Hi, the people who build light CNC machines keep asking us for an AC servo motor to turn their screws and belts, and we have nothing to offer them. I need 750 W on a 220 V three-phase drive: 2.39 N m at 3000 rpm all day, 7.16 N m for a second at a time, and 4500 rpm for light rapid moves. The drive gives 4 A continuous and 12 A peak. Slow finishing cuts have to stay smooth, so keep cogging under 2% of rated torque. No brake, no gearbox.

It goes on the usual 80 mm servo mount: 80 mm square flange, 70 h7 pilot 3 mm high, four M6 screws on a 90 mm circle. The shaft end is 19 h6, 35 mm long, with a 6 x 6 x 25 key and an M6 thread 20 mm deep. Allow 392 N across the shaft at the middle of the key and 147 N along it either way, with 10,000 hours of bearing life. Leads aside, stay within 155 mm behind the mounting face, 60 mm above the shaft axis and 3.3 kg. Chips and coolant get everywhere: IP65 except at the plugs. The air reaches 40 °C, the machine's metal frame takes the heat, and insulation is class F. The drive has a 4-way and a 9-way connector, both 4.14 mm pitch. It supplies 5 V and wants 2,500 lines a turn, an index and the pole position at switch-on, all over three RS-422 pairs. Leads get torn, so either must be replaceable without touching the winding, the bearings or the feedback setting.

We'll make 30,000 a year. We're a motor maker with our own press and winding lines, so dedicated tools are fine. But machines must lay the coils, as we have nobody to place them by hand, and we have no clean room.

**Design reasoning**

## What the shaft and the drive ask for

Rated power is 2.39 N m x 314 rad/s = 750 W. Both current limits ask for the same torque constant, about 0.60 N m/A (2.39/4 and 7.16/12), plus friction.

With the front bearing's middle 12.5 mm behind the mounting face and the rear one's at 93.3 mm, the 392 N side load acts 32 mm ahead of the front bearing:

- front: 392 x 112.8/80.8 = 547 N
- rear: 392 x 32/80.8 = 155 N

## Choices that set the layout

| Choice | Taken | Rejected, and why |
|---|---|---|
| Rotor | surface magnets | Induction cage: its current heats the rotor, and that heat can leave a sealed motor only through the gap, bearings and shaft. |
| Poles and slots | 10 poles, 12 slots, one coil per tooth | 6 poles, 9 slots: 18 cogging steps a turn against 60, so each is larger. |
| Winding | tooth coils laid by needle | Overlapping coils: spanning three slots of 12 makes each end turn about 45 mm long, against a 5.6 mm tooth, and they are harder to lay by machine. |
| Frame | extruded housing between two cast ends | Cast housing: 1° of draft over 87.5 mm is 1.5 mm a side to bore away. |
| Feedback | sealed encoder with its own bearings | Bare disc and reading head: needs clean assembly. |

## Torque from a 44 mm bore

The stack is 45 mm long: 90 sheets of 0.5 mm. Magnets 3.3 mm thick on flats 18 mm from the axis, under a 0.2 mm band, leave a running gap of 22 - 21.5 = 0.5 mm. Rated torque plus 0.12 N m of losses puts 2.51/(2π x 0.0213² x 0.045) = 20 kPa of shear on the magnet surface, near the top of the 7 to 21 kPa usual for enclosed magnet motors, so it hangs on the heat test.

Each tooth carries 43 turns of 0.67 mm wire, and a 2 mm lane stays free in each slot for the needle. My estimate with magnets at 100 °C is 2.64 N m at 4 A and 7.4 N m at 12 A. Rated torque then needs 2.51/0.66 = 3.8 A. At 4500 rpm the line voltage induced is 0.66/√3 x 471 = 180 V, and nearly 200 V with cold magnets, below the drive's 220 V.

A phase has four coils of about 125 mm mean turn: 0.0172 x 21.5/0.353 = 1.05 Ω. The cold copper loss is 3 x 3.8² x 1.05 = 45 W, which grows to 64 W at 125 °C.

The stack is shrunk into the housing, 74.1 mm in 74. At 100 °C the aluminium outgrows the iron by 74 x 12e-6 x 80 = 0.07 mm. That takes most of the interference, so a 3 mm spring pin also keys the stack.

## Holding the rotor

A 6204 in the flange locates the shaft between a shoulder and a screwed retainer. A 6202 slides in the rear shield, so the shaft can grow. A wave washer preloads both with 180 N, more than the 147 N thrust, so an inward push does not unload the front bearing.

An outward pull is the worst case: 147 + 180 = 327 N. The equivalent load is 0.56 x 547 + 1.8 x 327 = 895 N. With a 12.8 kN rating, life is (12,800/895)³ = 2,900 million turns, or 16,000 h at 3000 rpm.

At the circlip groove, 19 mm across, the side load bends the shaft with 392 x 25 = 9.8 N m, which is 15 MPa. Even a notch factor of 5 makes that only 75 MPa, well under the 250 MPa or so that C45 bears in endless bending.

Four M4 x 100 screws enter from the rear, clamp shield and housing, and find 7 mm of thread in the flange. They run outside the O-rings. The web between their holes and the housing's rear bore is only 1.0 mm, and 0.7 mm at the chamfered mouth.

## Setting the encoder to the poles

The pin, the core's tab, a flat on the shaft and two posts bring the encoder's tracks within 4° of the poles. With five pole pairs that is 20° electrical, and would cost 1 - cos 20° = 6% of the torque. Slots in the encoder's leaf spring therefore allow 6° of trim each way. The spring stops the case turning, but gives along the shaft.

## Leads that come off

The power lead's three phases end in a plug, 13.8 x 4.2 mm, that drops through a 15.6 x 6.4 mm slot into a socket on the winding board. Its earth core has its own screw under the outlet. The encoder lead plugs into the encoder under the rear cover. A clamp on each jacket is trapped in the cast outlet, so the cores take no pull.

Three O-rings seal the frame joints, a lip seal the shaft, and a gasket with its grommet each outlet.

## Pieces, and what their processes ask

| Piece | Material | Process | Effect on shape |
|---|---|---|---|
| Housing | aluminium 6063-T6 | extruded, sawn, bored | constant section; grooves and tie-screw holes come free |
| Flange, shield, cover | aluminium A380 | die-cast, machined | 1 to 1.5° draft outside, 0.5 mm stock on main seats |
| Outlets | aluminium A380 | die-cast | 2° draft outside, cast screw holes |
| Stator and rotor sheets | M400-50A | stamped | half-sheared pegs lock each pack |
| Slot liners | PET film laminated with aramid paper, for class F; not in the model yet | die-cut, folded hot | flat blank |
| Slot wedges | PPS-GF40 | drawn profile, cut | constant T section |
| End insulators | PPS-GF40 | injection-moulded | one tool for both ends |
| Winding board | FR4 | etched, four layers | replaces hand-made coil links |
| Shaft | steel C45 | turned, milled, hardened, ground | steps fall both ways from one collar |
| Bearing retainer | S355 | stamped, countersunk | flat ring |
| Balance rings | brass C360 | turned | metal to drill away |
| Leaf spring | stainless 301 | stamped | flat, 0.3 mm |
| Outlet seals | NBR | moulded | gasket and grommet in one |
| Labels | PET | die-cut | flat |

Bearings, encoder, magnets, lip seal, O-rings, screws and connectors are bought.

## Assembly and repair

1. Insulate, wind and wedge the stator; solder on its board, test and varnish.
2. Heat the housing and slide the stator in along the pin.
3. Press rings and core on the shaft; bond, band and magnetise the magnets; balance, and press on the rear bearing.
4. Clamp the front bearing in the flange, press in the rotor, and fit circlip, seal and key.
5. Guide the rotor into the stator, add the shield and tighten the tie screws.
6. Plug in the power lead and close its outlet.
7. Slide on the encoder and tighten its set screws. Hold the rotor with direct current from U to V, turn the case to the rise of its U track and screw it down.
8. Plug in the encoder lead, then close the cover and its outlet.

A new power lead needs four outlet screws and the earth screw undone. A new encoder lead needs the outlet and cover off; the encoder stays set.

## Check against the brief

| Target | Verdict |
|---|---|
| 2.39 N m at 4 A, 40 °C air, class F | 3.8 A estimated; winding about 125 °C; to be tested. The winding's plug, socket and FR4 board fall short of class F |
| 7.16 N m at 12 A | 7.28 N m estimated after losses, only 2% spare; to be tested |
| 4500 rpm | voltage suffices on paper; to be tested |
| Cogging under 2% | about 1% estimated; to be tested |
| 10,000 h bearings | fatigue life met, 16,000 h; grease life when hot to be tested |
| Mount and shaft end | met, except that the shaft is 19 h6 for only 30.5 of its 35 mm, so the lip seal must change to a 19 mm bore at the same width, and 19 h6 must run on beneath all of it; M6 washers have almost no room |
| 155 mm behind face | met, 138.2 mm with label |
| 60 mm above axis | met, 51.8 mm |
| 3.3 kg | 2.9 kg estimated; to be weighed |
| IP65 | to be tested; NBR bears about 100 °C, so the lip's temperature has to be worked out, and the lip seal made of FKM if it runs hotter |
| Connectors and signals | met by the bought plugs and encoder |
| Lead replacement | met with the plugs as drawn; to be checked with those for more heat |
| Machine-laid coils, no clean room | coils: a winding trial must show that a needle for wire 0.75 mm over its enamel passes the 2 mm lane; clean room: none needed, as the encoder comes sealed |
| 30,000 a year | planned for dedicated tools, but not shown: cycle times for winding, baking and encoder setting have to be worked out |

Weak spots, accepted unless a change is named:

- The housing may reach 100 °C, and the encoder is rated for 105 °C, but its JST GH plug only for 85 °C. There is no temperature sensor. The encoder must be ordered with a plug and socket for 105 °C, and the plug must still pass through the cover.
- At 100 °C the housing burns a hand. Our mounting instructions must require a vented guard wherever the motor can be touched. Rated torque must be tested under one, and the encoder and its plug must stay below 105 °C there.
- The power plug is rated 9 A, so the 12 A peaks must stay short.
- The winding's plug and socket, like common FR4 in its board, are rated for 130 °C, not class F's 155 °C, and sit beside a winding at about 125 °C. All three must be of kinds rated for 155 °C. Such a plug has still to be found, and no larger than this one: between winding board and shield, the slot in the housing has hardly any room to grow.
- A full-size M6 washer clears the corner channel by 0.04 mm, which the paint takes up. It then relies on the screw's play in its 6.6 mm hole.
- The outlet screws' holes break through into the motor and rely on thread compound to seal.

To the buyer: the model that follows still has the old shaft step, seal, plugs and winding board, lists the slot liners as plain PET, and shows no guard. All six changes hold up the release: the guard keeps people from burns, and the others bring the motor to what you asked for.

design.py (build123d, millimetres) builds the pieces and their assembly, and ends with product, the parts list, where each made piece names the folder of its shop programs. Its other words: bodies: what moves as one, the first standing still; joins: how the copies of a body hold; joints: a tree, each at 0 in the pose drawn; flexible: thin and springy; cables: drawn only; order: each copy with the way it comes from, and how far; show: about six seconds of the product at work; in_place: wound, tied or threaded where it sits; yearly: how many are made in a year; spec: the ratings, loads, sizes and flows of such a product; drives: what moves each axis; tolerances: datums, sizes and fits that matter, by piece. Part 1 of 2:

FILE: design.py
"""750 W AC servo motor: 220 V, 2.39 N m, 3000 rpm, 80 mm flange, 12 slots, 10 poles, optical encoder.

Round pieces are built about z, which points to the rear; their y is up in the product.
Most names that end in _AT are distances from the mounting face.
"""

import functools
import math

from build123d import *


# ---- Frame
FRAME = 80
AXIS_HEIGHT = FRAME / 2
ARM_WIDTH = 51  # the flat of each side, between the corner channels
ARM_R, CHANNEL_R = 2.5, 7  # the round floor of a channel clears an ISO 7089 washer on the M6 mounting screw
SCREW_CIRCLE, SCREW_ANGLE = 81, 31  # tie screws and cover screws alternate on it
STOCK = 0.5  # on cast faces that are machined
DRAFT, DEEP_DRAFT = 1.5, 1
LEAD = 0.5  # lead-in chamfers
SPIGOT_PLAY = 0.02  # g6
SPIGOT_LENGTH = 4.5
CORD, CORD_ROOM = 1.5, 1.2  # O-rings, squeezed by a fifth
CORD_GROOVE_AT, CORD_GROOVE_WIDTH = 1.2, 2

# ---- Flange: pilot 70 h7 and four holes on a 90 circle, as the 80 mm servo frame has them
PLATE_THICK, PLATE_R, STEP_THICK = 8, 7, 2.5
PILOT_D, PILOT_HIGH = 70, 3
MOUNT_CIRCLE, MOUNT_HOLE = 90, 6.6
POCKET_RADII, POCKET_FLOOR, POCKET_RIB, FLANGE_WEB = (21.5, 31.5), 2, 5, 3
RELIEF_RADIUS, RELIEF_ANGLE = 38.8, 20
SEAL_D, SEAL_OD, SEAL_WIDTH, SEAL_AT = 20, 35, 5, -2.5  # DIN 3760 type AS, narrow
SEAL_STOP_D, SEAL_STOP_END = 31, 3.8
FRONT_BEARING, FRONT_BEARING_AT = (20, 47, 14), 5.5  # 6204
FRONT_JOURNAL_END = FRONT_BEARING_AT + FRONT_BEARING[2]
RETAINER_D, RETAINER_THICK, RETAINER_NIP = 68, 3, 0.15  # the outer ring stands proud of its boss by the nip, so that the retainer clamps it
RETAINER_CIRCLE, RETAINER_THREAD_DEPTH, RETAINER_LUG, SUNK_HEAD_D = 55, 8, (9.5, 6.2), 6.72  # ISO 10642 M3
FRONT_RELIEF_D, FRONT_BOSS_END = 41, FRONT_JOURNAL_END - RETAINER_NIP
FLANGE_END = FRONT_BOSS_END + STOCK

# ---- Housing
HOUSING_AT, HOUSING_LENGTH = PLATE_THICK + STEP_THICK, 87.5
GROOVE_PITCH, GROOVE_MOUTH, GROOVE_FLOOR = 4, 2.6, 1.7
GROOVE_DEPTHS = (0.9, 1.1, 1.5, 2, 2.2)  # from the middle of a side outward
TOP_GROOVE_OFFSET, TOP_GROOVE_DEPTH = 19, 0.5
EXTRUDED_BORE, FRONT_BORE, REAR_BORE, REAR_BORE_DEPTH = 72.2, 73, 74.5, 19
TIE_HOLE = 4.5
POWER_SLOT, POWER_SLOT_R, POWER_SLOT_EDGE = (6.4, 15.6), 2.2, 0.4  # along and across, over the winding's socket
EARTH_SCREW = (14, -10.4)  # on a bare spot under the power outlet, from that one's front

# ---- Rear shield
SHIELD_AT, SHIELD_THICK, SHIELD_WEB = HOUSING_AT + HOUSING_LENGTH, 5.5, 3
REAR_BEARING = (15, 35, 11)  # 6202
WAVE_OD, WAVE_ID, WAVE_THICK, WAVE_HIGH = 34.6, 28, 2 * 0.4, 1.7  # two nested turns give 180 N at this height, more than the rated thrust
CREEP_RING_AT = SHIELD_AT - 8  # an O-ring in the seat keeps the sliding outer ring from creeping
WAVE_SEAT = SHIELD_THICK - SHIELD_WEB
REAR_BEARING_AT = SHIELD_AT + WAVE_SEAT - WAVE_HIGH - REAR_BEARING[2]
REAR_BOSS_HIGH, SHIELD_HOLE = 11, 18
POST_RADIUS, POST_D, POST_HIGH = 27, 7, 3  # two carry the encoder's leaf spring
TIE_RECESS_D, TIE_WASHER = 7.4, (4.1, 7, 1.2)  # DIN 7980
LOCK_WASHER = (3.1, 6.2, 0.8)  # DIN 127

# ---- Encoder cover
COVER_AT, FOOT_THICK, RIBBED_END, RIM_END, COVER_LENGTH = SHIELD_AT + SHIELD_THICK, 6.5, 27.5, 31.3, 34.5
RIBBED_SIZE, NOTCH_R, LAND_END = 79.4, 4, 25.4
FLUTE_CORNER, FLUTE_R = 27, 7.2  # each corner channel runs on as a flute between two ribs
PRY_NOTCH, PRY_DEPTH, PRY_OFFSET = (12, 6), 1.2, 40.5  # for a screwdriver, in the underside of the joint face
PAD_GROOVES, PAD_GROOVE_R, PAD_GROOVE_DEPTH = 7, 1.3, 1.1
RIM_D, BRIM_D, CROWN_D = 71.8, 61, 50
COVER_WALL, COVER_BORE, COVER_BORE_DEPTH = 2.5, 69, 5.5
SEAT_HEIGHT, SEAT_WIDTH, SEAT_AHEAD, SEAT_R = 39.1, 35, 1.5, 3.2  # the milled seat of the outlet
ENCODER_SLOT, ENCODER_SLOT_AT, SLOT_R = (12, 13), 118, 3.5  # along and across

# ---- Outlets
OUTLET_WIDTH, EAVE_HIGH, OUTLET_HIGH, ROOF_WIDTH, HIP_LENGTH, OUTLET_WALL = 32, 6.3, 11, 20, 9, 2
OUTLET_SCREW_SPAN, OUTLET_SCREW_FLOOR, OUTLET_POCKET_R, OUTLET_BOSS_R = 26, 5, 2.8, 4.4
POWER_OUTLET_AT, POWER_OUTLET_LENGTH, POWER_OUTLET_SCREWS = 69, 28.5, (5, 23)
ENCODER_OUTLET_AT, ENCODER_OUTLET_LENGTH, ENCODER_OUTLET_SCREWS = 108, 20, (9,)
GASKET_THICK, SQUEEZE = 1, 0.2
OUTLET_FOOT_R, OUTLET_FOOT_HIGH = 2.6, GASKET_THICK - SQUEEZE  # the screws clamp metal on metal
GROMMET_R, GROMMET_ENDS, GROMMET_SQUEEZE = 4.5, (-1, 3), 0.25
POWER_CABLE_D, ENCODER_CABLE_D, ENCODER_CABLE_RISE = 6.5, 6, 20
CORE_D, WIRE_D = 1.8, 0.9  # 0.75 and 0.14 mm2
GRIP_WALL, GRIP_LENGTH, GRIP_EAR = 0.6, 6, 3  # a clamp on each jacket, with ears wider than the outlet's arch
GRIP_POST, GRIP_POST_R, GRIP_PLAY = (6, 5.3), 1.1, 0.3  # a post over each ear stops a twist, and one behind it a push

# ---- Labels
LABEL_THICK, WARNING_D = 0.2, 28
RATING_SIZE, RATING_R, RATING_AT = (37, 28), 2, 30.5

# ---- Stator
SHEET, SHEETS, SLOTS = 0.5, 90, 12
STACK_AT, STACK = 32, SHEET * SHEETS
PEG_D, PEG_HIGH, PEG_PRESS, STATOR_PEG_RADIUS = 1.5, 0.25, 0.02, 34  # half-sheared pegs lock each sheet to the next in the die
STATOR_D, STATOR_BORE, STATOR_SHRINK = 74, 44, 0.1  # in a K6 seat; the housing outgrows the iron by 0.07 at 100 C
PIN_D, PIN_LENGTH, PIN_AT, PIN_PLAY, PIN_GROOVE_DEPTH = 3, 5, 75, 0.1, 1.6  # guides the stack into the hot housing, and takes its torque
TONGUE_WIDTH, TONGUE_LENGTH, FUNNEL_WIDTH = 4.2, 1.5, 6.4  # an insulator's tongue lies in a second groove; its funnel leads the pin into the first
TOOTH_WIDTH, SLOT_MOUTH, SLOT_NEAR, SLOT_FLOOR, SLOT_CORNER, SLOT_FLOOR_R = 5.6, 2.5, 23.2, 33.2, 0.5, 7  # the floor is square to each tooth
LINER_THICK, LINER_OVER, LINER_LIP = 0.25, 2.5, SLOT_MOUTH / 2 + 0.1  # 2.75 of creepage from wire to iron at the ends, 2.8 under the wedge
WEDGE_THICK, WEDGE_OVER, WEDGE_PLAY = 0.8, 5, 0.1
INSULATOR_D, INSULATOR_PLATE, BRIDGE_HIGH, BRIDGE_R = 72.6, 2, 3.2, 0.8
GATE_FLAT = 35.8  # keeps the gate's stub clear of the housing
OUTER_WALL_HIGH, INNER_WALL_RADII, INNER_WALL_HIGH = 5.8, (22.1, 23.2), 6
STAND_RADIUS, STAND_SIZE, STAND_HIGH = 35.3, (1.4, 5), 8  # twelve carry the winding board
BOARD_LUG_ANGLES, BOARD_LUG_SIZE = (135, 225, 345), (1.1, 3)  # uneven, so that the board fits one way
# 43 turns of 0.67 (0.75 over the enamel) lie in five layers; the section holds 50, and its 29 mm2 are 52% copper.
# With magnets at 100 C they give 2.64 N m at 4 A and 7.4 N m at 12 A, of which seal, bearings and iron take 0.12.
COIL_TURNS, COIL_WIRE, COIL_RADII, COIL_BUILD = 43, 0.67, (24.3, 32.8), 4
NEEDLE_LANE = 2  # stays free down the middle of each slot for the winder's needle
TERMINAL_D, TERMINAL_LENGTH, TERMINAL_DEPTH, TERMINAL_RADIUS, TERMINAL_ANGLE, WRAP_HIGH = 0.8, 7, 2.4, 34.5, 5.5, 1.5
TERMINAL_PRESS = 0.01  # slight, for the brittle PPS: their barbs hold the pins
BOARD_THICK, WINDING_BOARD_D, WINDING_BOARD_BORE, TERMINAL_HOLE = 1.6, 72, 45, 1.2
WINDING_BOARD_AT = STACK_AT + STACK + STAND_HIGH
PHASE_PITCH, PHASE_RADIUS, PHASE_PIN_D, PHASE_HOLE = 5, 25, 1.1, 1.4  # the legs of the winding's socket
WINDING_SOCKET_SIZE, WINDING_SOCKET_BACK, WINDING_SOCKET_FLOOR = (15.6, 9.5, 6.4), 23.5, 26.5
WINDING_PLUG_SIZE, WINDING_PLUG_KEY, WINDING_PLUG_ENTRY = (13.8, 13.5, 4.2), 1, 1.6
POWER_SLOT_AT = WINDING_BOARD_AT + BOARD_THICK + WINDING_SOCKET_SIZE[2] / 2

# ---- Rotor
POLES, MAGNET_ROWS = 10, 2  # ten poles in twelve slots cog by 1% of the rated torque, and need no skew
CORE_FLAT, CORE_RIB_HIGH, CORE_BORE, CORE_PRESS, CORE_CORNER, ROTOR_PEG_RADIUS = 18, 1.2, 22, 0.03, 0.25, 14
CORE_KEYWAY, CORE_KEYWAY_FLOOR, CORE_TAB, CORE_TAB_TIP = 4, 9.85, 3.8, 10.1  # a tab sets a north pole in line with the shaft's key and flat
MAGNET_WIDTH, MAGNET_THICK, MAGNET_CROWN_R, MAGNET_LENGTH, MAGNET_PLAY = 10.8, 3.3, 15, 22.4, 0.1
BAND_THICK, BAND_LENGTH = 0.2, STACK - 0.2
BALANCE_D, BALANCE_THICK, BALANCE_EDGE = 39, 3.5, 0.3
BALANCE_PRESS = 0.05  # tighter than the core, since warm brass outgrows the shaft
BALANCE_BORE = CORE_BORE + CORE_PRESS - BALANCE_PRESS
BALANCE_RECESS_D, BALANCE_RECESS = 31, 0.5  # clears the last sheet's pegs

# ---- Shaft: end 19 h6 x 35 with a DIN 6885 key and an M6 thread
SHAFT_D, SHAFT_OUT, SHAFT_STEP_AT, SEAL_LEAD = 19, 35, -4.5, 1.5
KEY_WIDTH, KEY_LENGTH, KEYWAY_DEPTH, KEY_AT = 6, 25, 3.5, -19.5
KEYWAY_WIDTH = KEY_WIDTH - 0.02  # P9
END_THREAD, END_THREAD_DEPTH = 6, 20
BEARING_PRESS = 0.01  # k5
TRACK_D, TRACK_END = SEAL_D - 0.2, 2.2  # the seal's track lies under the bearing seat, so that the bearing passes without touching it
SHAFT_CLIP_THICK, SHAFT_GROOVE_D, SHAFT_GROOVE_WIDTH = 1.2, 19, 1.3  # DIN 471
COLLAR_D, REAR_COLLAR_D, NECK_D = 26, 19.5, 12
STUB_D, STUB_AT, STUB_LENGTH, STUB_PLAY = 8, 106, 27, 0.01  # g6
FLAT_HEIGHT, FLAT_LENGTH, CENTRE_D = 3.5, 6, 3  # the encoder's index screw bears on the flat

# ---- Encoder: a sealed, calibrated hollow-shaft unit on a leaf spring
SPRING_AT, SPRING_THICK, SPRING_ARM, SPRING_EYE_D, SPRING_PAD_RADIUS = COVER_AT + POST_HIGH, 0.3, 2, 7, 16.5
ENCODER_TURN = -9  # posts and case stand at the angle where direct current from U to V holds the keyway's north pole
SPRING_R, SPRING_TRAVEL = 9, 3  # pin, tab, flat and posts clock the tracks to the poles within 4 degrees; the slots trim 6 each way
BODY_AT, BODY_D, BODY_LENGTH, BODY_PAD_D, BODY_PAD_HIGH, BODY_THREAD_DEPTH = SPRING_AT + SPRING_THICK, 44, 20, 6, 1, 5
HUB_D, HUB_COLLAR_D, HUB_COLLAR, HUB_COLLAR_LENGTH = 12, 16, BODY_LENGTH + 0.5, 6  # the collar stands clear of the case, where a key reaches it
SET_SCREW_HIGH, SET_SCREW_LENGTH = HUB_COLLAR + HUB_COLLAR_LENGTH / 2, 4
SET_SCREWS = {0: FLAT_HEIGHT, 90: (STUB_D - STUB_PLAY) / 2}  # angle: the radius on which it bears
SOCKET_MOUTH, SOCKET_FLOOR, SOCKET_HIGH, BOARD_PLUG_LENGTH, WAYS, WAY_PITCH = (12.6, 2.9), 18, 14.5, 5, 9, 1.25  # JST GH

# ---- Plugs: 4.14 pitch, as Mini-Universal MATE-N-LOK has it
PLUG_PITCH, PLUG_LENGTH, PLUG_BLOCK, PLUG_RIM = 4.14, 23.7, 13, 1.5
CONTACT_D, CONTACT_LENGTH, CONTACT_AT = 2.2, 16, 5
HOOD_WIDTH, HOOD_WALL, HOOD_GRIP, HOOD_TAPER, HOOD_LENGTH, HOOD_BAR, HOOD_SCREW_SPAN, HOOD_SINK = 18.5, 2.3, 7, 9, 16, 9, 12.6, 0.8
SLEEVE_D, SLEEVE_LENGTH = 7, 12

TAP_DRILL = {2.5: 2.05, 3: 2.5, 4: 3.3, 6: 5}
PITCH = {2: 0.4, 2.5: 0.45, 3: 0.5, 4: 0.7, 6: 1}
CLEARANCE = {2.5: 2.9, 3: 3.4, 4: 4.5}
ON_FLOOR = (Align.CENTER, Align.CENTER, Align.MIN)


def lean(depth, angle):
    return depth * math.tan(math.radians(angle))


def polar(radius, angle):
    return radius * math.cos(math.radians(angle)), radius * math.sin(math.radians(angle))


def pattern(radius, first, count):
    return [polar(radius, first + 360 / count * k) for k in range(count)]


COVER_SCREWS = pattern(SCREW_CIRCLE / 2, SCREW_ANGLE, 4)
TIE_SCREWS = pattern(SCREW_CIRCLE / 2, -SCREW_ANGLE, 4)
PAD_WIDTH = 2 * (COVER_SCREWS[0][1] - NOTCH_R)  # the ribbed pads of the cover lie between its screw notches
MOUNT_HOLES = pattern(MOUNT_CIRCLE / 2, 45, 4)
POSTS, SPRING_EYES = pattern(POST_RADIUS, ENCODER_TURN, 2), pattern(POST_RADIUS, 0, 2)
RETAINER_SCREWS = pattern(RETAINER_CIRCLE / 2, 90, 3)
SPRING_PADS = pattern(SPRING_PAD_RADIUS, 90, 2)
STATOR_PEGS, ROTOR_PEGS = pattern(STATOR_PEG_RADIUS, 0, SLOTS // 2), pattern(ROTOR_PEG_RADIUS, 360 / POLES, POLES // 2)
TERMINALS = [polar(TERMINAL_RADIUS, 360 / SLOTS * k + side * TERMINAL_ANGLE) for k in range(SLOTS) for side in (-1, 1)]
PHASE_PINS = {phase: (PHASE_PITCH * (1 - k), PHASE_RADIUS) for k, phase in enumerate("UVW")}


def outlet_screws(places):
    return [(x, side * OUTLET_SCREW_SPAN / 2) for x in places for side in (-1, 1)]


def outline(corners, plane=Plane.XY):
    """A sketch through corners (x, y), or (x, y, radius) where they are rounded."""
    points, turns = [Vector(c[0], c[1]) for c in corners], []
    for k, corner in enumerate(corners):
        here = points[k]
        back, on = (points[k - 1] - here).normalized(), (points[(k + 1) % len(points)] - here).normalized()
        radius, half = corner[2] if len(corner) == 3 else 0, math.radians(back.get_angle(on)) / 2
        reach, bulge = radius / math.tan(half), radius / math.sin(half) - radius
        turns.append([here + back * reach, here + (back + on).normalized() * bulge, here + on * reach] if radius else [here])
    with BuildSketch(plane) as flat:
        with BuildLine():
            for turn, following in zip(turns, turns[1:] + turns[:1]):
                if len(turn) == 3:
                    ThreePointArc(*turn)
                Line(turn[-1], following[0])
        make_face()
    return flat.sketch


def turned_by(corners, angle):
    c, s = polar(1, angle)
    return [(x * c - y * s, x * s + y * c, *radius) for x, y, *radius in corners]


def four_sided(corner, sides=((), (), (), ())):
    """Corners of a section with four like corners. corner: from the +x side to the diagonal; sides: what lies on +x, +y, -x and -y."""
    whole = corner + [(y, x, *radius) for x, y, *radius in corner[::-1] if x != y]
    return [c for k, side in enumerate(sides) for c in turned_by([*side, *whole], 90 * k)]


def profile(*corners):
    """The half section (r, z) of a round shape."""
    return outline(corners, Plane.XZ)


def spigot(bore, root, way):
    """(r, z) of a spigot with its O-ring groove, from the face at root to its end; way is +1 or -1 along z."""
    r, floor = (bore - SPIGOT_PLAY) / 2, bore / 2 - CORD_ROOM
    near, far = CORD_GROOVE_AT, CORD_GROOVE_AT + CORD_GROOVE_WIDTH
    steps = [(r, 0), (r, near), (floor, near), (floor, far), (r, far), (r, SPIGOT_LENGTH - LEAD), (r - LEAD, SPIGOT_LENGTH)]
    return [(x, root + way * z) for x, z in steps]


def spigot_cut(bore, root, way):
    """What the lathe takes off round a spigot, with the face beside it."""
    steps = spigot(bore, root, way)
    end = root + way * (SPIGOT_LENGTH + 1)
    return profile((FRAME, root), *steps, (steps[-1][0] - 1, end), (FRAME, end))


FRAME_CORNER = [(FRAME / 2, ARM_WIDTH / 2, ARM_R), (ARM_WIDTH / 2, ARM_WIDTH / 2, CHANNEL_R)]  # flange step, housing, shield and cover foot share it


def frame_slab(z, thick, draft):
    with BuildPart() as slab:
        extrude(outline(four_sided(FRAME_CORNER), Plane.XY.offset(z)), amount=thick, taper=draft)
    return slab.part


# ---- Frame pieces


@functools.cache
def flange_casting():
    spigot_end, floor = HOUSING_AT + SPIGOT_LENGTH, POCKET_FLOOR + FLANGE_WEB
    seal, stop, seat = SEAL_AT + SEAL_WIDTH - STOCK, SEAL_STOP_END + STOCK, FRONT_BEARING_AT + STOCK
    with BuildPart() as casting:
        with BuildSketch(Plane.XY.offset(PLATE_THICK)):
            RectangleRounded(FRAME, FRAME, PLATE_R)
        extrude(amount=-PLATE_THICK - STOCK, taper=DRAFT)
        add(frame_slab(PLATE_THICK, STEP_THICK + STOCK, DRAFT))
        revolve(profile((0, -PILOT_HIGH), (35.4, -PILOT_HIGH), (35.6, 0), (37.1, HOUSING_AT), (36.9, spigot_end), (27, spigot_end), (26.8, FLANGE_END), (0, FLANGE_END)), Axis.Z)
        revolve(profile((27, spigot_end), (27.4, floor, 1.5), (33, floor, 1.5), (33.6, spigot_end)), Axis.Z, mode=Mode.SUBTRACT)
        with BuildSketch(Plane.XY.offset(floor)):
            with PolarLocations(RETAINER_CIRCLE / 2 + 3, len(RETAINER_SCREWS), 90):
                RectangleRounded(*RETAINER_LUG, 1.5)
        extrude(amount=FLANGE_END - floor, taper=DRAFT)
        with BuildSketch(Plane.XY.offset(-PILOT_HIGH)) as pockets:
            Circle(POCKET_RADII[1])
            Circle(POCKET_RADII[0], mode=Mode.SUBTRACT)
            for angle in (45, 135):
                Rectangle(FRAME, POCKET_RIB, rotation=angle, mode=Mode.SUBTRACT)
            fillet(pockets.vertices(), 2.5)
        extrude(amount=PILOT_HIGH + POCKET_FLOOR, taper=5, mode=Mode.SUBTRACT)
        fillet([e for f in casting.faces().filter_by(Plane.XY) if abs(f.center().Z - POCKET_FLOOR) < 0.01 for e in f.edges()], 1)
        revolve(profile((0, -PILOT_HIGH), (17.2, -PILOT_HIGH), (16.8, seal), (15.1, seal), (15, (seal + stop) / 2), (15.1, stop), (20, stop), (20.2, seat), (22.6, seat), (23.2, FLANGE_END), (0, FLANGE_END)),
                Axis.Z, mode=Mode.SUBTRACT)
        with Locations(*[(x, y, -1) for x, y in MOUNT_HOLES]):
            Cone(3.1, 2.55, PLATE_THICK + 2, align=ON_FLOOR, mode=Mode.SUBTRACT)
        with Locations(*[(x, y, 2.5) for x, y in COVER_SCREWS]):  # cored, to thin the lugs
            Cone(1.9, 2.5, 9, align=ON_FLOOR, mode=Mode.SUBTRACT)
        with Locations(*[(x, y, 4) for x, y in TIE_SCREWS]):
            Cone(1.25, 1.55, 7.5, align=ON_FLOOR, mode=Mode.SUBTRACT)
        with Locations(*[(x, y, -STOCK) for side in (-1, 1) for x, y in pattern(RELIEF_RADIUS, side * RELIEF_ANGLE, 4)]):  # cored, to thin the plate
            Cone(1.9, 1.4, 7.5, align=ON_FLOOR, mode=Mode.SUBTRACT)
    return casting.part


def flange_seal_bore():
    return [(SEAL_OD / 2 + LEAD, -PILOT_HIGH), (SEAL_OD / 2, SEAL_AT), (SEAL_OD / 2, SEAL_AT + SEAL_WIDTH), (SEAL_STOP_D / 2, SEAL_AT + SEAL_WIDTH)]


def flange_bearing_bore():
    """From the recess that centres the retainer to the seal's stop."""
    r, recess = FRONT_BEARING[1] / 2, RETAINER_D / 2 + 0.15
    return [(recess, FLANGE_END), (recess, FRONT_BOSS_END), (r + LEAD, FRONT_BOSS_END), (r, FRONT_BOSS_END - LEAD), (r, FRONT_BEARING_AT),
            (FRONT_RELIEF_D / 2, FRONT_BEARING_AT), (FRONT_RELIEF_D / 2, SEAL_STOP_END), (SEAL_STOP_D / 2, SEAL_STOP_END)]


def make_flange():
    pilot = PILOT_D / 2 - 0.01
    with BuildPart() as flange:
        add(flange_casting())
        revolve(profile((FRAME, 0), (pilot, 0), (pilot, LEAD - PILOT_HIGH), (pilot - 1 - LEAD, -PILOT_HIGH - 1), (FRAME, -PILOT_HIGH - 1)), Axis.Z, mode=Mode.SUBTRACT)
        revolve(spigot_cut(FRONT_BORE, HOUSING_AT, 1), Axis.Z, mode=Mode.SUBTRACT)
        revolve(profile((0, -PILOT_HIGH), *flange_seal_bore(), *flange_bearing_bore()[::-1], (0, FLANGE_END)), Axis.Z, mode=Mode.SUBTRACT)
        with Locations(*[(x, y, FRONT_BOSS_END) for x, y in RETAINER_SCREWS]):
            Hole(3 / 2, RETAINER_THREAD_DEPTH)  # M3
            Hole(TAP_DRILL[3] / 2, RETAINER_THREAD_DEPTH + 3 * PITCH[3])
        with Locations(*MOUNT_HOLES):
            Cylinder(MOUNT_HOLE / 2, PLATE_THICK, align=ON_FLOOR, mode=Mode.SUBTRACT)
        with Locations(*TIE_SCREWS):
            Cylinder(4 / 2, HOUSING_AT, align=ON_FLOOR, mode=Mode.SUBTRACT)  # M4
    return flange.part


def make_bearing_retainer():
    with BuildPart() as retainer:
        Cylinder(RETAINER_D / 2, RETAINER_THICK, align=ON_FLOOR)
        Hole(FRONT_RELIEF_D / 2)
        with Locations(*[(x, y, RETAINER_THICK) for x, y in RETAINER_SCREWS]):
            CounterSinkHole(CLEARANCE[3] / 2, SUNK_HEAD_D / 2, counter_sink_angle=90)
    return retainer.part


def housing_corners():
    def groove(offset, depth):
        mouth, floor = FRAME / 2, FRAME / 2 - depth
        return [(mouth, offset - GROOVE_MOUTH / 2, 0.5), (floor, offset - GROOVE_FLOOR / 2, 0.8), (floor, offset + GROOVE_FLOOR / 2, 0.8), (mouth, offset + GROOVE_MOUTH / 2, 0.5)]

    depths = GROOVE_DEPTHS[::-1] + GROOVE_DEPTHS
    ribbed = [c for k, depth in enumerate(depths) for c in groove(GROOVE_PITCH * (k + 0.5 - len(GROOVE_DEPTHS)), depth)]
    top = groove(-TOP_GROOVE_OFFSET, TOP_GROOVE_DEPTH) + groove(TOP_GROOVE_OFFSET, TOP_GROOVE_DEPTH)
    return four_sided(FRAME_CORNER, (ribbed, top, ribbed, ribbed))


def housing_section():
    with BuildSketch() as section:
        add(outline(housing_corners()))
        Circle(EXTRUDED_BORE / 2, mode=Mode.SUBTRACT)
        with Locations(*TIE_SCREWS, *COVER_SCREWS):
            Circle(TIE_HOLE / 2, mode=Mode.SUBTRACT)
    return section.sketch


def housing_bore():
    """(r, z) from the rear face to the front."""
    step, shoulder = HOUSING_LENGTH - REAR_BORE_DEPTH, STACK_AT - HOUSING_AT
    return [(REAR_BORE / 2 + 0.3, HOUSING_LENGTH), (REAR_BORE / 2, HOUSING_LENGTH - 0.8), (REAR_BORE / 2, step), (STATOR_D / 2, step - 1),
            (STATOR_D / 2, shoulder), (FRONT_BORE / 2, shoulder), (FRONT_BORE / 2, 0.8), (FRONT_BORE / 2 + 0.3, 0)]


def top_plane(z):
    """Looks down on the top of a frame piece from z along it: x to the rear, y across."""
    return Plane((0, FRAME / 2, z), x_dir=(0, 0, 1), z_dir=(0, 1, 0))


def make_housing():
    with BuildPart() as housing:
        extrude(housing_section(), amount=HOUSING_LENGTH)
        revolve(profile((0, HOUSING_LENGTH), *housing_bore(), (0, 0)), Axis.Z, mode=Mode.SUBTRACT)
        with BuildSketch(top_plane(POWER_SLOT_AT - HOUSING_AT)):
            RectangleRounded(*POWER_SLOT, POWER_SLOT_R)
        with BuildSketch(top_plane(POWER_OUTLET_AT - HOUSING_AT)):
            with Locations(*outlet_screws(POWER_OUTLET_SCREWS)):
                Circle(2.5 / 2)  # M2.5
            with Locations(EARTH_SCREW):
                Circle(3 / 2)  # M3
        with BuildSketch(top_plane(PIN_AT - HOUSING_AT)):
            Circle(PIN_D / 2)
        extrude(amount=-8, mode=Mode.SUBTRACT)
        top = housing.faces().filter_by(Plane.XZ).group_by(Axis.Y)[-1].sort_by(SortBy.AREA)[-1]
        chamfer(top.inner_wires().sort_by(SortBy.LENGTH)[-1].edges(), POWER_SLOT_EDGE)
    return housing.part


@functools.cache
def shield_casting():
    front, rear, boss = -SPIGOT_LENGTH, SHIELD_THICK + SPIGOT_LENGTH, -REAR_BOSS_HIGH
    with BuildPart() as casting:
        add(frame_slab(-STOCK, SHIELD_THICK + 2 * STOCK, DRAFT))
        revolve(profile((0, front), (37.6, front), (37.8, 0), (35.1, SHIELD_THICK), (34.9, rear), (0, rear)), Axis.Z)
        revolve(profile((0, rear + 1), (0, SHIELD_THICK), (31.2, SHIELD_THICK, 1), (31.7, rear + 1)), Axis.Z, mode=Mode.SUBTRACT)
        revolve(profile((0, boss), (20.6, boss), (21, front), (0, front)), Axis.Z)
        revolve(profile((21, front), (21.43, WAVE_SEAT, 1.5), (33.7, WAVE_SEAT, 1.5), (34.3, front)), Axis.Z, mode=Mode.SUBTRACT)
        revolve(profile((0, boss), (17.2, boss), (16.6, WAVE_SEAT - STOCK), (SHIELD_HOLE / 2, WAVE_SEAT - STOCK), (SHIELD_HOLE / 2 + 0.35, SHIELD_THICK), (0, SHIELD_THICK)), Axis.Z, mode=Mode.SUBTRACT)
        with Locations(*[(x, y, SHIELD_THICK) for x, y in POSTS]):
            Cone(POST_D / 2, POST_D / 2 - 0.25, POST_HIGH, align=ON_FLOOR)
        with Locations(*[(x, y, -1) for x, y in TIE_SCREWS]):
            Cone(1.55, 2.05, SHIELD_THICK + 2, align=ON_FLOOR, mode=Mode.SUBTRACT)
    return casting.part


def shield_bore():
    r = REAR_BEARING[1] / 2 + 0.01  # G6: the outer ring slides
    return [(r + LEAD, -REAR_BOSS_HIGH), (r, LEAD - REAR_BOSS_HIGH), (r, WAVE_SEAT)]


def make_rear_shield():
    with BuildPart() as shield:
        add(shield_casting())
        revolve(spigot_cut(REAR_BORE, 0, -1), Axis.Z, mode=Mode.SUBTRACT)
        revolve(spigot_cut(COVER_BORE, SHIELD_THICK, 1), Axis.Z, mode=Mode.SUBTRACT)
        revolve(profile((0, -REAR_BOSS_HIGH), *shield_bore(), (0, WAVE_SEAT)), Axis.Z, mode=Mode.SUBTRACT)
        with Locations((0, 0, CREEP_RING_AT - SHIELD_AT)):
            Cylinder(REAR_BEARING[1] / 2 + CORD_ROOM, CORD_GROOVE_WIDTH, mode=Mode.SUBTRACT)
        with Locations(*[(x, y, SHIELD_THICK) for x, y in TIE_SCREWS]):
            CounterBoreHole(TIE_HOLE / 2, TIE_RECESS_D / 2, TIE_WASHER[2])
        with Locations(*COVER_SCREWS, *POSTS):
            Hole(3 / 2)  # M3
    return shield.part


@functools.cache
def cover_casting():
    ribbed = RIBBED_END - FOOT_THICK
    with BuildPart() as groove:
        revolve(profile((0, 0.6), (PAD_GROOVE_R, 0.6, 1.1), (PAD_GROOVE_R + 0.15, ribbed + 1), (0, ribbed + 1)), Axis.Z)
    with BuildPart() as casting:
        add(frame_slab(-STOCK, FOOT_THICK + STOCK, DEEP_DRAFT))
        notch = (COVER_SCREWS[0][0] - NOTCH_R, PAD_WIDTH / 2, NOTCH_R)
        section = four_sided([(RIBBED_SIZE / 2, PAD_WIDTH / 2, 1), notch, (notch[0], LAND_END, 1.2), (FLUTE_CORNER, FLUTE_CORNER, FLUTE_R)])
        extrude(outline(section, Plane.XY.offset(FOOT_THICK)), amount=ribbed, taper=DEEP_DRAFT)
        for angle in (0, 180, 270):
            for k in range(PAD_GROOVES):
                across = GROOVE_PITCH * (k - PAD_GROOVES // 2)
                with Locations(Rot(0, 0, angle) * Pos(RIBBED_SIZE / 2 - PAD_GROOVE_DEPTH + PAD_GROOVE_R, across, FOOT_THICK) * Rot(0, -DEEP_DRAFT, 0)):
                    add(groove.part, mode=Mode.SUBTRACT)
        revolve(profile((0, RIBBED_END), (RIM_D / 2, RIBBED_END), (RIM_D / 2 - 0.2, RIM_END, 1.5), (BRIM_D / 2, RIM_END + 0.3, 5), (CROWN_D / 2, COVER_LENGTH, 6), (0, COVER_LENGTH)), Axis.Z)
        revolve(profile((0, -1), (COVER_BORE / 2 - 0.3, -1), (COVER_BORE / 2 - 1.2, RIM_END - COVER_WALL, 1.5), (BRIM_D / 2 - 0.6, RIM_END + 0.3 - COVER_WALL, 4),
                        (CROWN_D / 2 - 0.6, COVER_LENGTH - COVER_WALL, 4), (0, COVER_LENGTH - COVER_WALL)), Axis.Z, mode=Mode.SUBTRACT)
        with Locations(*[(x, y, -STOCK) for x, y in TIE_SCREWS]):
            Cone(2.9, 3.35, FOOT_THICK + STOCK, align=ON_FLOOR, mode=Mode.SUBTRACT)
        with Locations(*[(x, y, -STOCK) for x, y in COVER_SCREWS]):
            Cone(1.25, 1.6, FOOT_THICK + STOCK, align=ON_FLOOR, mode=Mode.SUBTRACT)
    return casting.part


def cover_bore():
    r = COVER_BORE / 2
    return [(r + 0.3, 0), (r, 0.8), (r, COVER_BORE_DEPTH), (r - 1, COVER_BORE_DEPTH + 1)]


def make_encoder_cover():
    seat = ENCODER_OUTLET_AT - COVER_AT - SEAT_AHEAD
    with BuildPart() as cover:
        add(cover_casting())
        revolve(profile((0, -1), (FRAME, -1), (FRAME, 0), *cover_bore(), (0, COVER_BORE_DEPTH + 1)), Axis.Z, mode=Mode.SUBTRACT)
        with Locations(*TIE_SCREWS):
            Cylinder(TIE_RECESS_D / 2, FOOT_THICK, align=ON_FLOOR, mode=Mode.SUBTRACT)
        with Locations(*COVER_SCREWS):
            Cylinder(CLEARANCE[3] / 2, FOOT_THICK, align=ON_FLOOR, mode=Mode.SUBTRACT)
        with BuildSketch():
            with Locations((0, -PRY_OFFSET)):
                SlotOverall(*PRY_NOTCH)
        extrude(amount=PRY_DEPTH, mode=Mode.SUBTRACT)
        with BuildSketch(top_plane(seat + 20)):
            RectangleRounded(40, SEAT_WIDTH, SEAT_R)
        extrude(amount=SEAT_HEIGHT - FRAME / 2, mode=Mode.SUBTRACT)
        with BuildSketch(top_plane(ENCODER_SLOT_AT - COVER_AT)):
            RectangleRounded(*ENCODER_SLOT, SLOT_R)
        with BuildSketch(top_plane(ENCODER_OUTLET_AT - COVER_AT)):
            with Locations(*outlet_screws(ENCODER_OUTLET_SCREWS)):
                Circle(2.5 / 2)  # M2.5
        extrude(amount=-11, mode=Mode.SUBTRACT)
    return cover.part


# ---- Outlets: x runs to the rear from the cable's face, z up from the rim


def hipped(length, wall, draft):
    """The outlet's body, or with a wall the room inside it."""
    eave = EAVE_HIGH - 0.4 * wall
    slant = wall + lean(eave, draft)
    rows = [(0, wall, length - wall, OUTLET_WIDTH - 2 * wall), (eave, slant, length - slant, OUTLET_WIDTH - 2 * slant),
            (OUTLET_HIGH - wall, slant + lean(OUTLET_HIGH - wall - eave, draft), length - HIP_LENGTH - 0.25 * wall, ROOF_WIDTH - 0.7 * wall)]
    with BuildPart() as block:
        for z, front, rear, width in rows:
            with BuildSketch(Plane.XY.offset(z)):
                with Locations(((front + rear) / 2, 0)):
                    Rectangle(rear - front, width)
        loft(ruled=True)
        fillet([e for e in block.edges() if e.center().Z > 0.1], 0.8)
    return block.part


def side_tabs(places, radius, z):
    """Round-ended tabs that run from each screw out through the side."""
    with BuildSketch(Plane.XY.offset(z)) as tabs:
        for x, y in outlet_screws(places):
            with Locations((x, y + math.copysign(5, y))):
                SlotCenterToCenter(10, 2 * radius, rotation=90)
    return tabs.sketch


def arch(grow, drop=0):
    """The grommet's section, which leans in a little toward its top."""
    r = GROMMET_R + grow
    with BuildSketch(Plane.YZ.offset(GROMMET_ENDS[0])) as flat:
        add(outline([(-r - 0.4, -drop), (r + 0.4, -drop), (r - 0.4, GROMMET_R + r - 0.2, r - 0.5), (0.4 - r, GROMMET_R + r - 0.2, r - 0.5)]))
    return flat.sketch


def outlet(length, screws, cable, rise):
    x, y = GRIP_POST
    ear = grommet_axis(rise).origin.Z - lean(x - GRIP_POST_R - sum(GROMMET_ENDS) / 2, rise) + 2 * GRIP_WALL / math.cos(math.radians(rise))
    low, high = (grommet_axis(rise).from_local_coords((0, side * 2 * GRIP_WALL, grip_at(cable, rise) + GRIP_LENGTH)) for side in (-1, 1))  # the back of an ear
    with BuildPart() as room:
        add(hipped(length, OUTLET_WALL, 4))
        with Locations(*[(high.X + GRIP_PLAY + GRIP_POST_R, side * y, max(low.Z, GRIP_PLAY)) for side in (-1, 1)]):
            Cone(GRIP_POST_R, GRIP_POST_R + lean(OUTLET_HIGH, 3), OUTLET_HIGH, align=ON_FLOOR, mode=Mode.SUBTRACT)
        extrude(side_tabs(screws, OUTLET_BOSS_R, 0), amount=OUTLET_HIGH, taper=-3, mode=Mode.SUBTRACT)
    with BuildPart() as box:
        add(hipped(length, 0, 2))
        add(room.part, mode=Mode.SUBTRACT)
        extrude(side_tabs(screws, OUTLET_POCKET_R, OUTLET_SCREW_FLOOR), amount=OUTLET_HIGH, taper=-3, mode=Mode.SUBTRACT)
        with Locations((x, -y, ear + GRIP_PLAY), (x, y, ear + GRIP_PLAY)):
            Cone(GRIP_POST_R, GRIP_POST_R + 0.35, OUTLET_HIGH - OUTLET_WALL / 2 - ear - GRIP_PLAY, align=ON_FLOOR)
        extrude(arch(0), amount=GROMMET_ENDS[1] - GROMMET_ENDS[0] + 0.2, dir=(1, 0, 0), mode=Mode.SUBTRACT)
        with Locations(*[(x, y, -OUTLET_FOOT_HIGH) for x, y in outlet_screws(screws)]):
            Cone(OUTLET_FOOT_R - 0.1, OUTLET_FOOT_R, OUTLET_FOOT_HIGH, align=ON_FLOOR)
            Cone(CLEARANCE[2.5] / 2, CLEARANCE[2.5] / 2 + 0.35, OUTLET_FOOT_HIGH + OUTLET_SCREW_FLOOR, align=ON_FLOOR, mode=Mode.SUBTRACT)
    return box.part


def make_power_outlet():
    return outlet(POWER_OUTLET_LENGTH, POWER_OUTLET_SCREWS, POWER_CABLE_D, 0)


def make_encoder_outlet():
    return outlet(ENCODER_OUTLET_LENGTH, ENCODER_OUTLET_SCREWS, ENCODER_CABLE_D, ENCODER_CABLE_RISE)


def grommet_axis(rise):
    """The middle of a grommet's bore, with z along the cable into the outlet."""
    return Plane((sum(GROMMET_ENDS) / 2, 0, GROMMET_R - 0.2), x_dir=(0, 1, 0), z_dir=(math.cos(math.radians(rise)), 0, -math.sin(math.radians(rise))))


def grip_at(cable, rise):
    """How far behind the middle of its grommet a cable's grip begins."""
    return (GROMMET_ENDS[1] - GROMMET_ENDS[0]) / 2 / math.cos(math.radians(rise)) + lean(cable / 2 + GRIP_WALL, rise)


def outlet_seal(length, screws, cable, rise, earth=None):
    """Gasket and grommet in one, drawn at its free size, with a bay round the earth screw."""
    with BuildPart() as seal:
        with BuildSketch(Plane.XY.offset(-OUTLET_FOOT_HIGH)):
            with Locations((length / 2, 0)):
                RectangleRounded(length, OUTLET_WIDTH, 0.8)
                RectangleRounded(length - 2 * GROMMET_ENDS[1], OUTLET_SCREW_SPAN - 2 * OUTLET_BOSS_R, 1.5, mode=Mode.SUBTRACT)
            if earth:
                SlotCenterPoint((earth[0], earth[1] / 2), earth, LOCK_WASHER[1] + 0.6, mode=Mode.SUBTRACT)
        extrude(amount=GASKET_THICK)
        extrude(side_tabs(screws, OUTLET_FOOT_R + 0.2, -OUTLET_FOOT_HIGH), amount=GASKET_THICK, mode=Mode.SUBTRACT)
        extrude(arch(GROMMET_SQUEEZE, OUTLET_FOOT_HIGH), amount=GROMMET_ENDS[1] - GROMMET_ENDS[0], dir=(1, 0, 0))
        with Locations(grommet_axis(rise)):
            Cylinder(cable / 2, 8, mode=Mode.SUBTRACT)
    return seal.part


def make_power_outlet_seal():
    return outlet_seal(POWER_OUTLET_LENGTH, POWER_OUTLET_SCREWS, POWER_CABLE_D, 0, EARTH_SCREW)


def make_encoder_outlet_seal():
    return outlet_seal(ENCODER_OUTLET_LENGTH, ENCODER_OUTLET_SCREWS, ENCODER_CABLE_D, ENCODER_CABLE_RISE)


def make_rating_label():
    with BuildPart() as label:
        with BuildSketch():
            RectangleRounded(*RATING_SIZE, RATING_R)
        extrude(amount=LABEL_THICK)
    return label.part


def make_warning_label():
    with BuildPart() as label:
        Cylinder(WARNING_D / 2, LABEL_THICK, align=ON_FLOOR)
    return label.part


# ---- Stator

HALF_PITCH = math.pi / SLOTS
LINER_LENGTH, WEDGE_LENGTH = STACK + 2 * LINER_OVER, STACK + 2 * WEDGE_OVER
GROOVE_RADIUS = STATOR_D / 2 - PIN_GROOVE_DEPTH


def slot_half(x, inset=0):
    """Half the width of a slot at x along its middle line."""
    return x * math.tan(HALF_PITCH) - (TOOTH_WIDTH / 2 + inset) / math.cos(HALF_PITCH)


def slot_wall(inset=0):
    """One side of a slot that lies along +x, from under the tooth's tip to the middle of the floor."""
    near, floor = SLOT_NEAR + inset, SLOT_FLOOR - inset
    root = floor * math.cos(HALF_PITCH) + (TOOTH_WIDTH / 2 + inset) * math.sin(HALF_PITCH)
    return [(near, slot_half(near, inset), SLOT_CORNER - inset), (root, slot_half(root, inset), SLOT_CORNER - inset), (floor / math.cos(HALF_PITCH), 0, SLOT_FLOOR_R - inset)]


def both_sides(half):
    return half + [(x, -y, *radius) for x, y, *radius in half[::-1] if y]


def slot_corners():
    """A slot with its mouth, which reaches into the bore."""
    return both_sides([(STATOR_BORE / 2 - 1, SLOT_MOUTH / 2), (SLOT_NEAR, SLOT_MOUTH / 2, 0.3), *slot_wall()])[::-1]


@functools.cache
def slots():
    with BuildSketch() as flat:
        with PolarLocations(0, SLOTS, 180 / SLOTS):
            add(outline(slot_corners()))
    return flat.sketch


def rim_grooves():
    """The pin's groove on top, and a wider one underneath for the insulators' tongues."""
    groove = lambda half: [(GROOVE_RADIUS, -half, 0.3), (STATOR_D / 2 + 1, -half, 0.3), (STATOR_D / 2 + 1, half, 0.3), (GROOVE_RADIUS, half, 0.3)]
    return [turned_by(groove(width / 2 + PIN_PLAY), angle) for width, angle in ((PIN_D, 90), (TONGUE_WIDTH, 270))]


def interlocked(sketch, pegs):
    """One sheet, with a peg above and a pit below at each place."""
    with BuildPart() as sheet:
        extrude(sketch, amount=SHEET, dir=(0, 0, 1))
        with Locations(*pegs):
            Cylinder(PEG_D / 2, PEG_HIGH, align=ON_FLOOR, mode=Mode.SUBTRACT)
        with Locations(*[(x, y, SHEET) for x, y in pegs]):
            Cylinder((PEG_D + PEG_PRESS) / 2, PEG_HIGH, align=ON_FLOOR)
    return sheet.part


def make_stator_lamination():
    with BuildSketch() as flat:
        Circle((STATOR_D + STATOR_SHRINK) / 2)
        Circle(STATOR_BORE / 2, mode=Mode.SUBTRACT)
        add(slots(), mode=Mode.SUBTRACT)
        for groove in rim_grooves():
            add(outline(groove), mode=Mode.SUBTRACT)
    return interlocked(flat.sketch, STATOR_PEGS)


def liner_face(inset):
    """The corners of the liner's outer or inner face, from lip to lip."""
    return both_sides([(SLOT_NEAR + inset, LINER_LIP), *slot_wall(inset)])


def make_slot_liner():
    with BuildPart() as liner:
        extrude(outline(liner_face(LINER_THICK) + liner_face(0)[::-1]), amount=LINER_LENGTH, dir=(0, 0, 1))
    return liner.part


def wedge_corners():
    """A T: its head shuts the slot behind the liner's lips, and its stem parts the two coils."""
    near, back, inset = SLOT_NEAR + LINER_THICK, SLOT_NEAR + LINER_THICK + WEDGE_THICK, LINER_THICK + WEDGE_PLAY
    tip = slot_wall(inset)[-1][0] - (SLOT_FLOOR_R - inset) * (1 / math.cos(HALF_PITCH) - 1)
    return both_sides([(near, slot_half(near, inset), 0.3), (back, slot_half(back, inset), 0.3), (back, WEDGE_THICK / 2, 0.4), (tip, WEDGE_THICK / 2, 0.3)])[::-1]


def make_slot_wedge():
    with BuildPart() as wedge:
        extrude(outline(wedge_corners()), amount=WEDGE_LENGTH, dir=(0, 0, 1))
    return wedge.part


def make_end_insulator():
    (c, d), rim = INNER_WALL_RADII, INSULATOR_D / 2
    with BuildPart() as insulator:
        Cone(rim, rim - 0.1, OUTER_WALL_HIGH, align=ON_FLOOR)
        extrude(profile((GATE_FLAT, 0), (FRAME, 0), (FRAME, OUTER_WALL_HIGH), (GATE_FLAT - 0.1, OUTER_WALL_HIGH)), amount=rim, both=True, mode=Mode.SUBTRACT)
        with BuildSketch(Plane.XY.offset(INSULATOR_PLATE)):
            RegularPolygon(SLOT_FLOOR + 0.05, SLOTS, major_radius=False, rotation=180 / SLOTS)
        extrude(amount=OUTER_WALL_HIGH, taper=-0.75, mode=Mode.SUBTRACT)
        with Locations((0, 0, INSULATOR_PLATE)):
            Cone(d, d - 0.07, INNER_WALL_HIGH - INSULATOR_PLATE, align=ON_FLOOR)
        Cone(c, c + 0.1, INNER_WALL_HIGH, align=ON_FLOOR, mode=Mode.SUBTRACT)
        with BuildSketch(Plane.YZ.offset(d - 0.6)):
            add(outline([(-TOOTH_WIDTH / 2, INSULATOR_PLATE), (TOOTH_WIDTH / 2, INSULATOR_PLATE), (TOOTH_WIDTH / 2 - 0.05, BRIDGE_HIGH, BRIDGE_R), (0.05 - TOOTH_WIDTH / 2, BRIDGE_HIGH, BRIDGE_R)]))
        bridge = extrude(amount=SLOT_FLOOR - d + 1.2, dir=(1, 0, 0), mode=Mode.PRIVATE)
        with PolarLocations(0, SLOTS):
            add(bridge)
        extrude(slots(), amount=INSULATOR_PLATE, dir=(0, 0, 1), mode=Mode.SUBTRACT)
        with BuildSketch(Plane.XY.offset(INSULATOR_PLATE)):  # the needle's ways through the inner wall
            with PolarLocations(c + 0.5, SLOTS, 180 / SLOTS):
                Rectangle(3, SLOT_MOUTH + 0.6)
        extrude(amount=INNER_WALL_HIGH, taper=-1, mode=Mode.SUBTRACT)
        with BuildSketch(Plane.XY.offset(OUTER_WALL_HIGH)):
            with PolarLocations(STAND_RADIUS, SLOTS, 180 / SLOTS):
                Rectangle(*STAND_SIZE)
        extrude(amount=STAND_HIGH - OUTER_WALL_HIGH, taper=1)
        with BuildSketch(Plane.XY.offset(STAND_HIGH)):
            with Locations(*[Rot(0, 0, angle) * Pos(STAND_RADIUS, 0) for angle in BOARD_LUG_ANGLES]):
                Rectangle(*BOARD_LUG_SIZE)
        extrude(amount=BOARD_THICK, taper=2)
        with BuildSketch():
            with Locations((0, -GROOVE_RADIUS)):
                Rectangle(TONGUE_WIDTH, rim - GROOVE_RADIUS - 0.07, align=(Align.CENTER, Align.MAX))
        extrude(amount=-TONGUE_LENGTH, taper=1)
        throat = PIN_D / 2 + PIN_PLAY
        funnel = outline([(-throat, 0), (throat, 0), (FUNNEL_WIDTH / 2, OUTER_WALL_HIGH), (-FUNNEL_WIDTH / 2, OUTER_WALL_HIGH)], Plane.XZ.offset(-GROOVE_RADIUS))
        extrude(funnel, amount=PIN_GROOVE_DEPTH, dir=(0, 1, 0), mode=Mode.SUBTRACT)
        with Locations(*STATOR_PEGS):
            Cylinder(PEG_D / 2 + 0.25, 2 * PEG_HIGH, align=ON_FLOOR, mode=Mode.SUBTRACT)
        with Locations(*[(x, y, OUTER_WALL_HIGH) for x, y in TERMINALS]):
            Hole((TERMINAL_D - TERMINAL_PRESS) / 2, TERMINAL_DEPTH)
    return insulator.part


def make_coil():
    """The turns round the tooth that lies along +x, with each end wrapped twice round its terminal pin."""
    window = (TOOTH_WIDTH + 2 * LINER_THICK, STACK + 2 * BRIDGE_HIGH)
    beside = NEEDLE_LANE / 2 / math.cos(HALF_PITCH) + window[0] / 2
    full = (COIL_BUILD + beside) / math.tan(HALF_PITCH)
    with BuildPart() as coil:
        for x in (COIL_RADII[0], full, COIL_RADII[1]):
            build = min(x * math.tan(HALF_PITCH) - beside, COIL_BUILD)
            with BuildSketch(Plane.YZ.offset(x)):
                with Locations((0, STACK / 2)):
                    RectangleRounded(window[0] + 2 * build, window[1] + 2 * build, build + BRIDGE_R)
        loft(ruled=True)
        with BuildSketch(Plane.YZ):
            with Locations((0, STACK / 2)):
                RectangleRounded(*window, BRIDGE_R)
        extrude(amount=STATOR_D / 2, mode=Mode.SUBTRACT)
        ends = Plane.XY.offset(STACK + OUTER_WALL_HIGH)
        with BuildSketch(ends):
            with Locations(*TERMINALS[:2]):
                Rectangle(TERMINAL_RADIUS - COIL_RADII[1] + COIL_WIRE, COIL_WIRE, align=(Align.MAX, Align.CENTER))
        extrude(amount=COIL_WIRE)
        with Locations(*[ends.location * Pos(*place) for place in TERMINALS[:2]]):
            Cylinder(TERMINAL_D / 2 + COIL_WIRE, WRAP_HIGH, align=ON_FLOOR)
            Hole(TERMINAL_D / 2 + 0.02)
    return coil.part


def winding_board_outline():
    depth, width = BOARD_LUG_SIZE
    with BuildSketch() as flat:
        Circle(WINDING_BOARD_D / 2)
        Circle(WINDING_BOARD_BORE / 2, mode=Mode.SUBTRACT)
        with Locations(*[Rot(0, 0, angle) * Pos(STAND_RADIUS - depth / 2 - 0.3, 0) for angle in BOARD_LUG_ANGLES]):
            RectangleRounded(6, width + 0.4, 0.6, align=(Align.MIN, Align.CENTER), mode=Mode.SUBTRACT)
    return flat.sketch


def make_winding_board():
    with BuildPart() as board:
        extrude(winding_board_outline(), amount=BOARD_THICK)
        with Locations(*TERMINALS):
            Hole(TERMINAL_HOLE / 2)
        with Locations(*PHASE_PINS.values()):
            Hole(PHASE_HOLE / 2)
    return board.part


# ---- Rotor

CORE_SEAT = (STACK_AT - BALANCE_THICK + BALANCE_RECESS, STACK_AT + STACK + BALANCE_THICK + 1)
REAR_JOURNAL_END = REAR_BEARING_AT + REAR_BEARING[2] + 1
SHAFT_END = STUB_AT + STUB_LENGTH
FRONT_JOURNAL_D, REAR_JOURNAL_D, CORE_SEAT_D = FRONT_BEARING[0] + BEARING_PRESS, REAR_BEARING[0] + BEARING_PRESS, CORE_BORE + CORE_PRESS

def shaft_front(stock=0):
    """(r, z) from the driving end to the collar; stock lies on the ground diameters."""
    end, track, journal = SHAFT_D / 2 + stock, TRACK_D / 2 + stock, FRONT_JOURNAL_D / 2 + stock
    return [(SHAFT_D / 2 - 1, -SHAFT_OUT), (end, 1 + stock - SHAFT_OUT), (end, SHAFT_STEP_AT), (track, SHAFT_STEP_AT + SEAL_LEAD), (track, TRACK_END), (journal, TRACK_END + LEAD),
            (journal, FRONT_JOURNAL_END), (COLLAR_D / 2 - 0.3, FRONT_JOURNAL_END), (COLLAR_D / 2, FRONT_JOURNAL_END + 0.3)]


def shaft_rear(stock=0):
    """(r, z) from the encoder's end to the collar."""
    stub, journal, seat, lead_in = (STUB_D - STUB_PLAY) / 2, REAR_JOURNAL_D / 2, CORE_SEAT_D / 2, 2 * (LEAD + stock)
    return [(stub - 0.3, SHAFT_END), (stub + stock, SHAFT_END - 0.3 - stock), (stub + stock, STUB_AT), (NECK_D / 2, STUB_AT), (NECK_D / 2, REAR_JOURNAL_END), (journal - LEAD, REAR_JOURNAL_END),
            (journal + stock, REAR_JOURNAL_END - lead_in), (journal + stock, REAR_BEARING_AT), (REAR_COLLAR_D / 2, REAR_BEARING_AT), (REAR_COLLAR_D / 2, CORE_SEAT[1]), (seat - LEAD, CORE_SEAT[1]),
            (seat + stock, CORE_SEAT[1] - lead_in), (seat + stock, CORE_SEAT[0]), (COLLAR_D / 2, CORE_SEAT[0])]


def tapped(size, depth, z, way):
    """The half section of a blind, countersunk thread on the axis that starts at z, with its drilled end."""
    drill, drilled = TAP_DRILL[size] / 2, depth + 3 * PITCH[size]
    steps = [(0, 0), (size / 2 + 0.3, 0), (size / 2, 0.3), (size / 2, depth), (drill, depth), (drill, drilled), (0, drilled + 0.6 * drill)]
    return profile(*[(r, z + way * along) for r, along in steps])


def make_shaft():
    """Its z is the distance from the mounting face."""
    with BuildPart() as shaft:
        revolve(profile((0, -SHAFT_OUT), *shaft_front(), *shaft_rear()[::-1], (0, SHAFT_END)), Axis.Z)
        with BuildSketch(Plane.XY.offset(FRONT_BEARING_AT)):
            Circle(COLLAR_D / 2)
            Circle(SHAFT_GROOVE_D / 2, mode=Mode.SUBTRACT)
        extrude(amount=-SHAFT_GROOVE_WIDTH, mode=Mode.SUBTRACT)
        with BuildSketch(Plane((SHAFT_D / 2 - KEYWAY_DEPTH, 0, KEY_AT), x_dir=(0, 0, 1), z_dir=(1, 0, 0))):
            SlotOverall(KEY_LENGTH, KEYWAY_WIDTH)
        extrude(amount=KEY_WIDTH, mode=Mode.SUBTRACT)
        with BuildSketch(Plane((CORE_KEYWAY_FLOOR, 0, (STACK_AT + CORE_SEAT[1]) / 2), x_dir=(0, 0, 1), z_dir=(1, 0, 0))):
            SlotCenterToCenter(CORE_SEAT[1] - STACK_AT, CORE_KEYWAY)
        extrude(amount=CORE_KEYWAY, mode=Mode.SUBTRACT)
        with Locations((FLAT_HEIGHT, 0, SHAFT_END)):
            Box(STUB_D, STUB_D, FLAT_LENGTH, align=(Align.MIN, Align.CENTER, Align.MAX), mode=Mode.SUBTRACT)
        revolve(tapped(END_THREAD, END_THREAD_DEPTH, -SHAFT_OUT, 1), Axis.Z, mode=Mode.SUBTRACT)
        revolve(profile((0, SHAFT_END), (CENTRE_D / 2, SHAFT_END), (0, SHAFT_END - CENTRE_D / 2)), Axis.Z, mode=Mode.SUBTRACT)
    return shaft.part


def rotor_corners():
    """A flat for each pole, with a rib between each two that sets the magnets."""
    side, top = (MAGNET_WIDTH + MAGNET_PLAY) / 2, CORE_FLAT + CORE_RIB_HIGH
    flat = both_sides([(top, -side, CORE_CORNER), (CORE_FLAT, -side, CORE_CORNER)])
    return [c for k in range(POLES) for c in turned_by(flat, 360 / POLES * k)]


def rotor_bore():
    with BuildSketch() as bore:
        Circle(CORE_BORE / 2)
        with Locations((CORE_TAB_TIP, 0)):
            Rectangle(CORE_TAB, CORE_TAB, align=(Align.MIN, Align.CENTER), mode=Mode.SUBTRACT)
        fillet(bore.vertices(), CORE_CORNER)
    return bore.sketch


def make_rotor_lamination():
    with BuildSketch() as flat:
        add(outline(rotor_corners()))
        add(rotor_bore(), mode=Mode.SUBTRACT)
    return interlocked(flat.sketch, ROTOR_PEGS)


CROWN_CENTRE = CORE_FLAT + MAGNET_THICK - MAGNET_CROWN_R


def make_magnet():
    with BuildPart() as magnet:
        with BuildSketch() as section:
            with Locations((CROWN_CENTRE, 0)):
                Circle(MAGNET_CROWN_R)
            with Locations((CORE_FLAT + MAGNET_THICK, 0)):
                Rectangle(2 * MAGNET_THICK, MAGNET_WIDTH, mode=Mode.INTERSECT)
            chamfer(section.vertices().group_by(Axis.X)[0], CORE_CORNER)
        extrude(amount=MAGNET_LENGTH)
    return magnet.part


def make_magnet_band():
    """Tape drawn taut over the crowns."""
    with BuildPart() as band:
        for radius, mode in ((MAGNET_CROWN_R + BAND_THICK, Mode.ADD), (MAGNET_CROWN_R, Mode.SUBTRACT)):
            corner = CROWN_CENTRE + radius / math.cos(math.pi / POLES)
            extrude(outline([(x, y, radius) for x, y in pattern(corner, 0, POLES)]), amount=BAND_LENGTH, dir=(0, 0, 1), mode=mode)
    return band.part


def make_balance_ring():
    with BuildPart() as ring:
        Cylinder(BALANCE_D / 2, BALANCE_THICK, align=ON_FLOOR)
        with Locations((0, 0, BALANCE_THICK)):
            CounterBoreHole(BALANCE_BORE / 2, BALANCE_RECESS_D / 2, BALANCE_RECESS)
        circles = ring.edges().filter_by(GeomType.CIRCLE).group_by(SortBy.RADIUS)
        chamfer([circles[k].sort_by(Axis.Z)[-1] for k in (0, -1)], BALANCE_EDGE)
    return ring.part
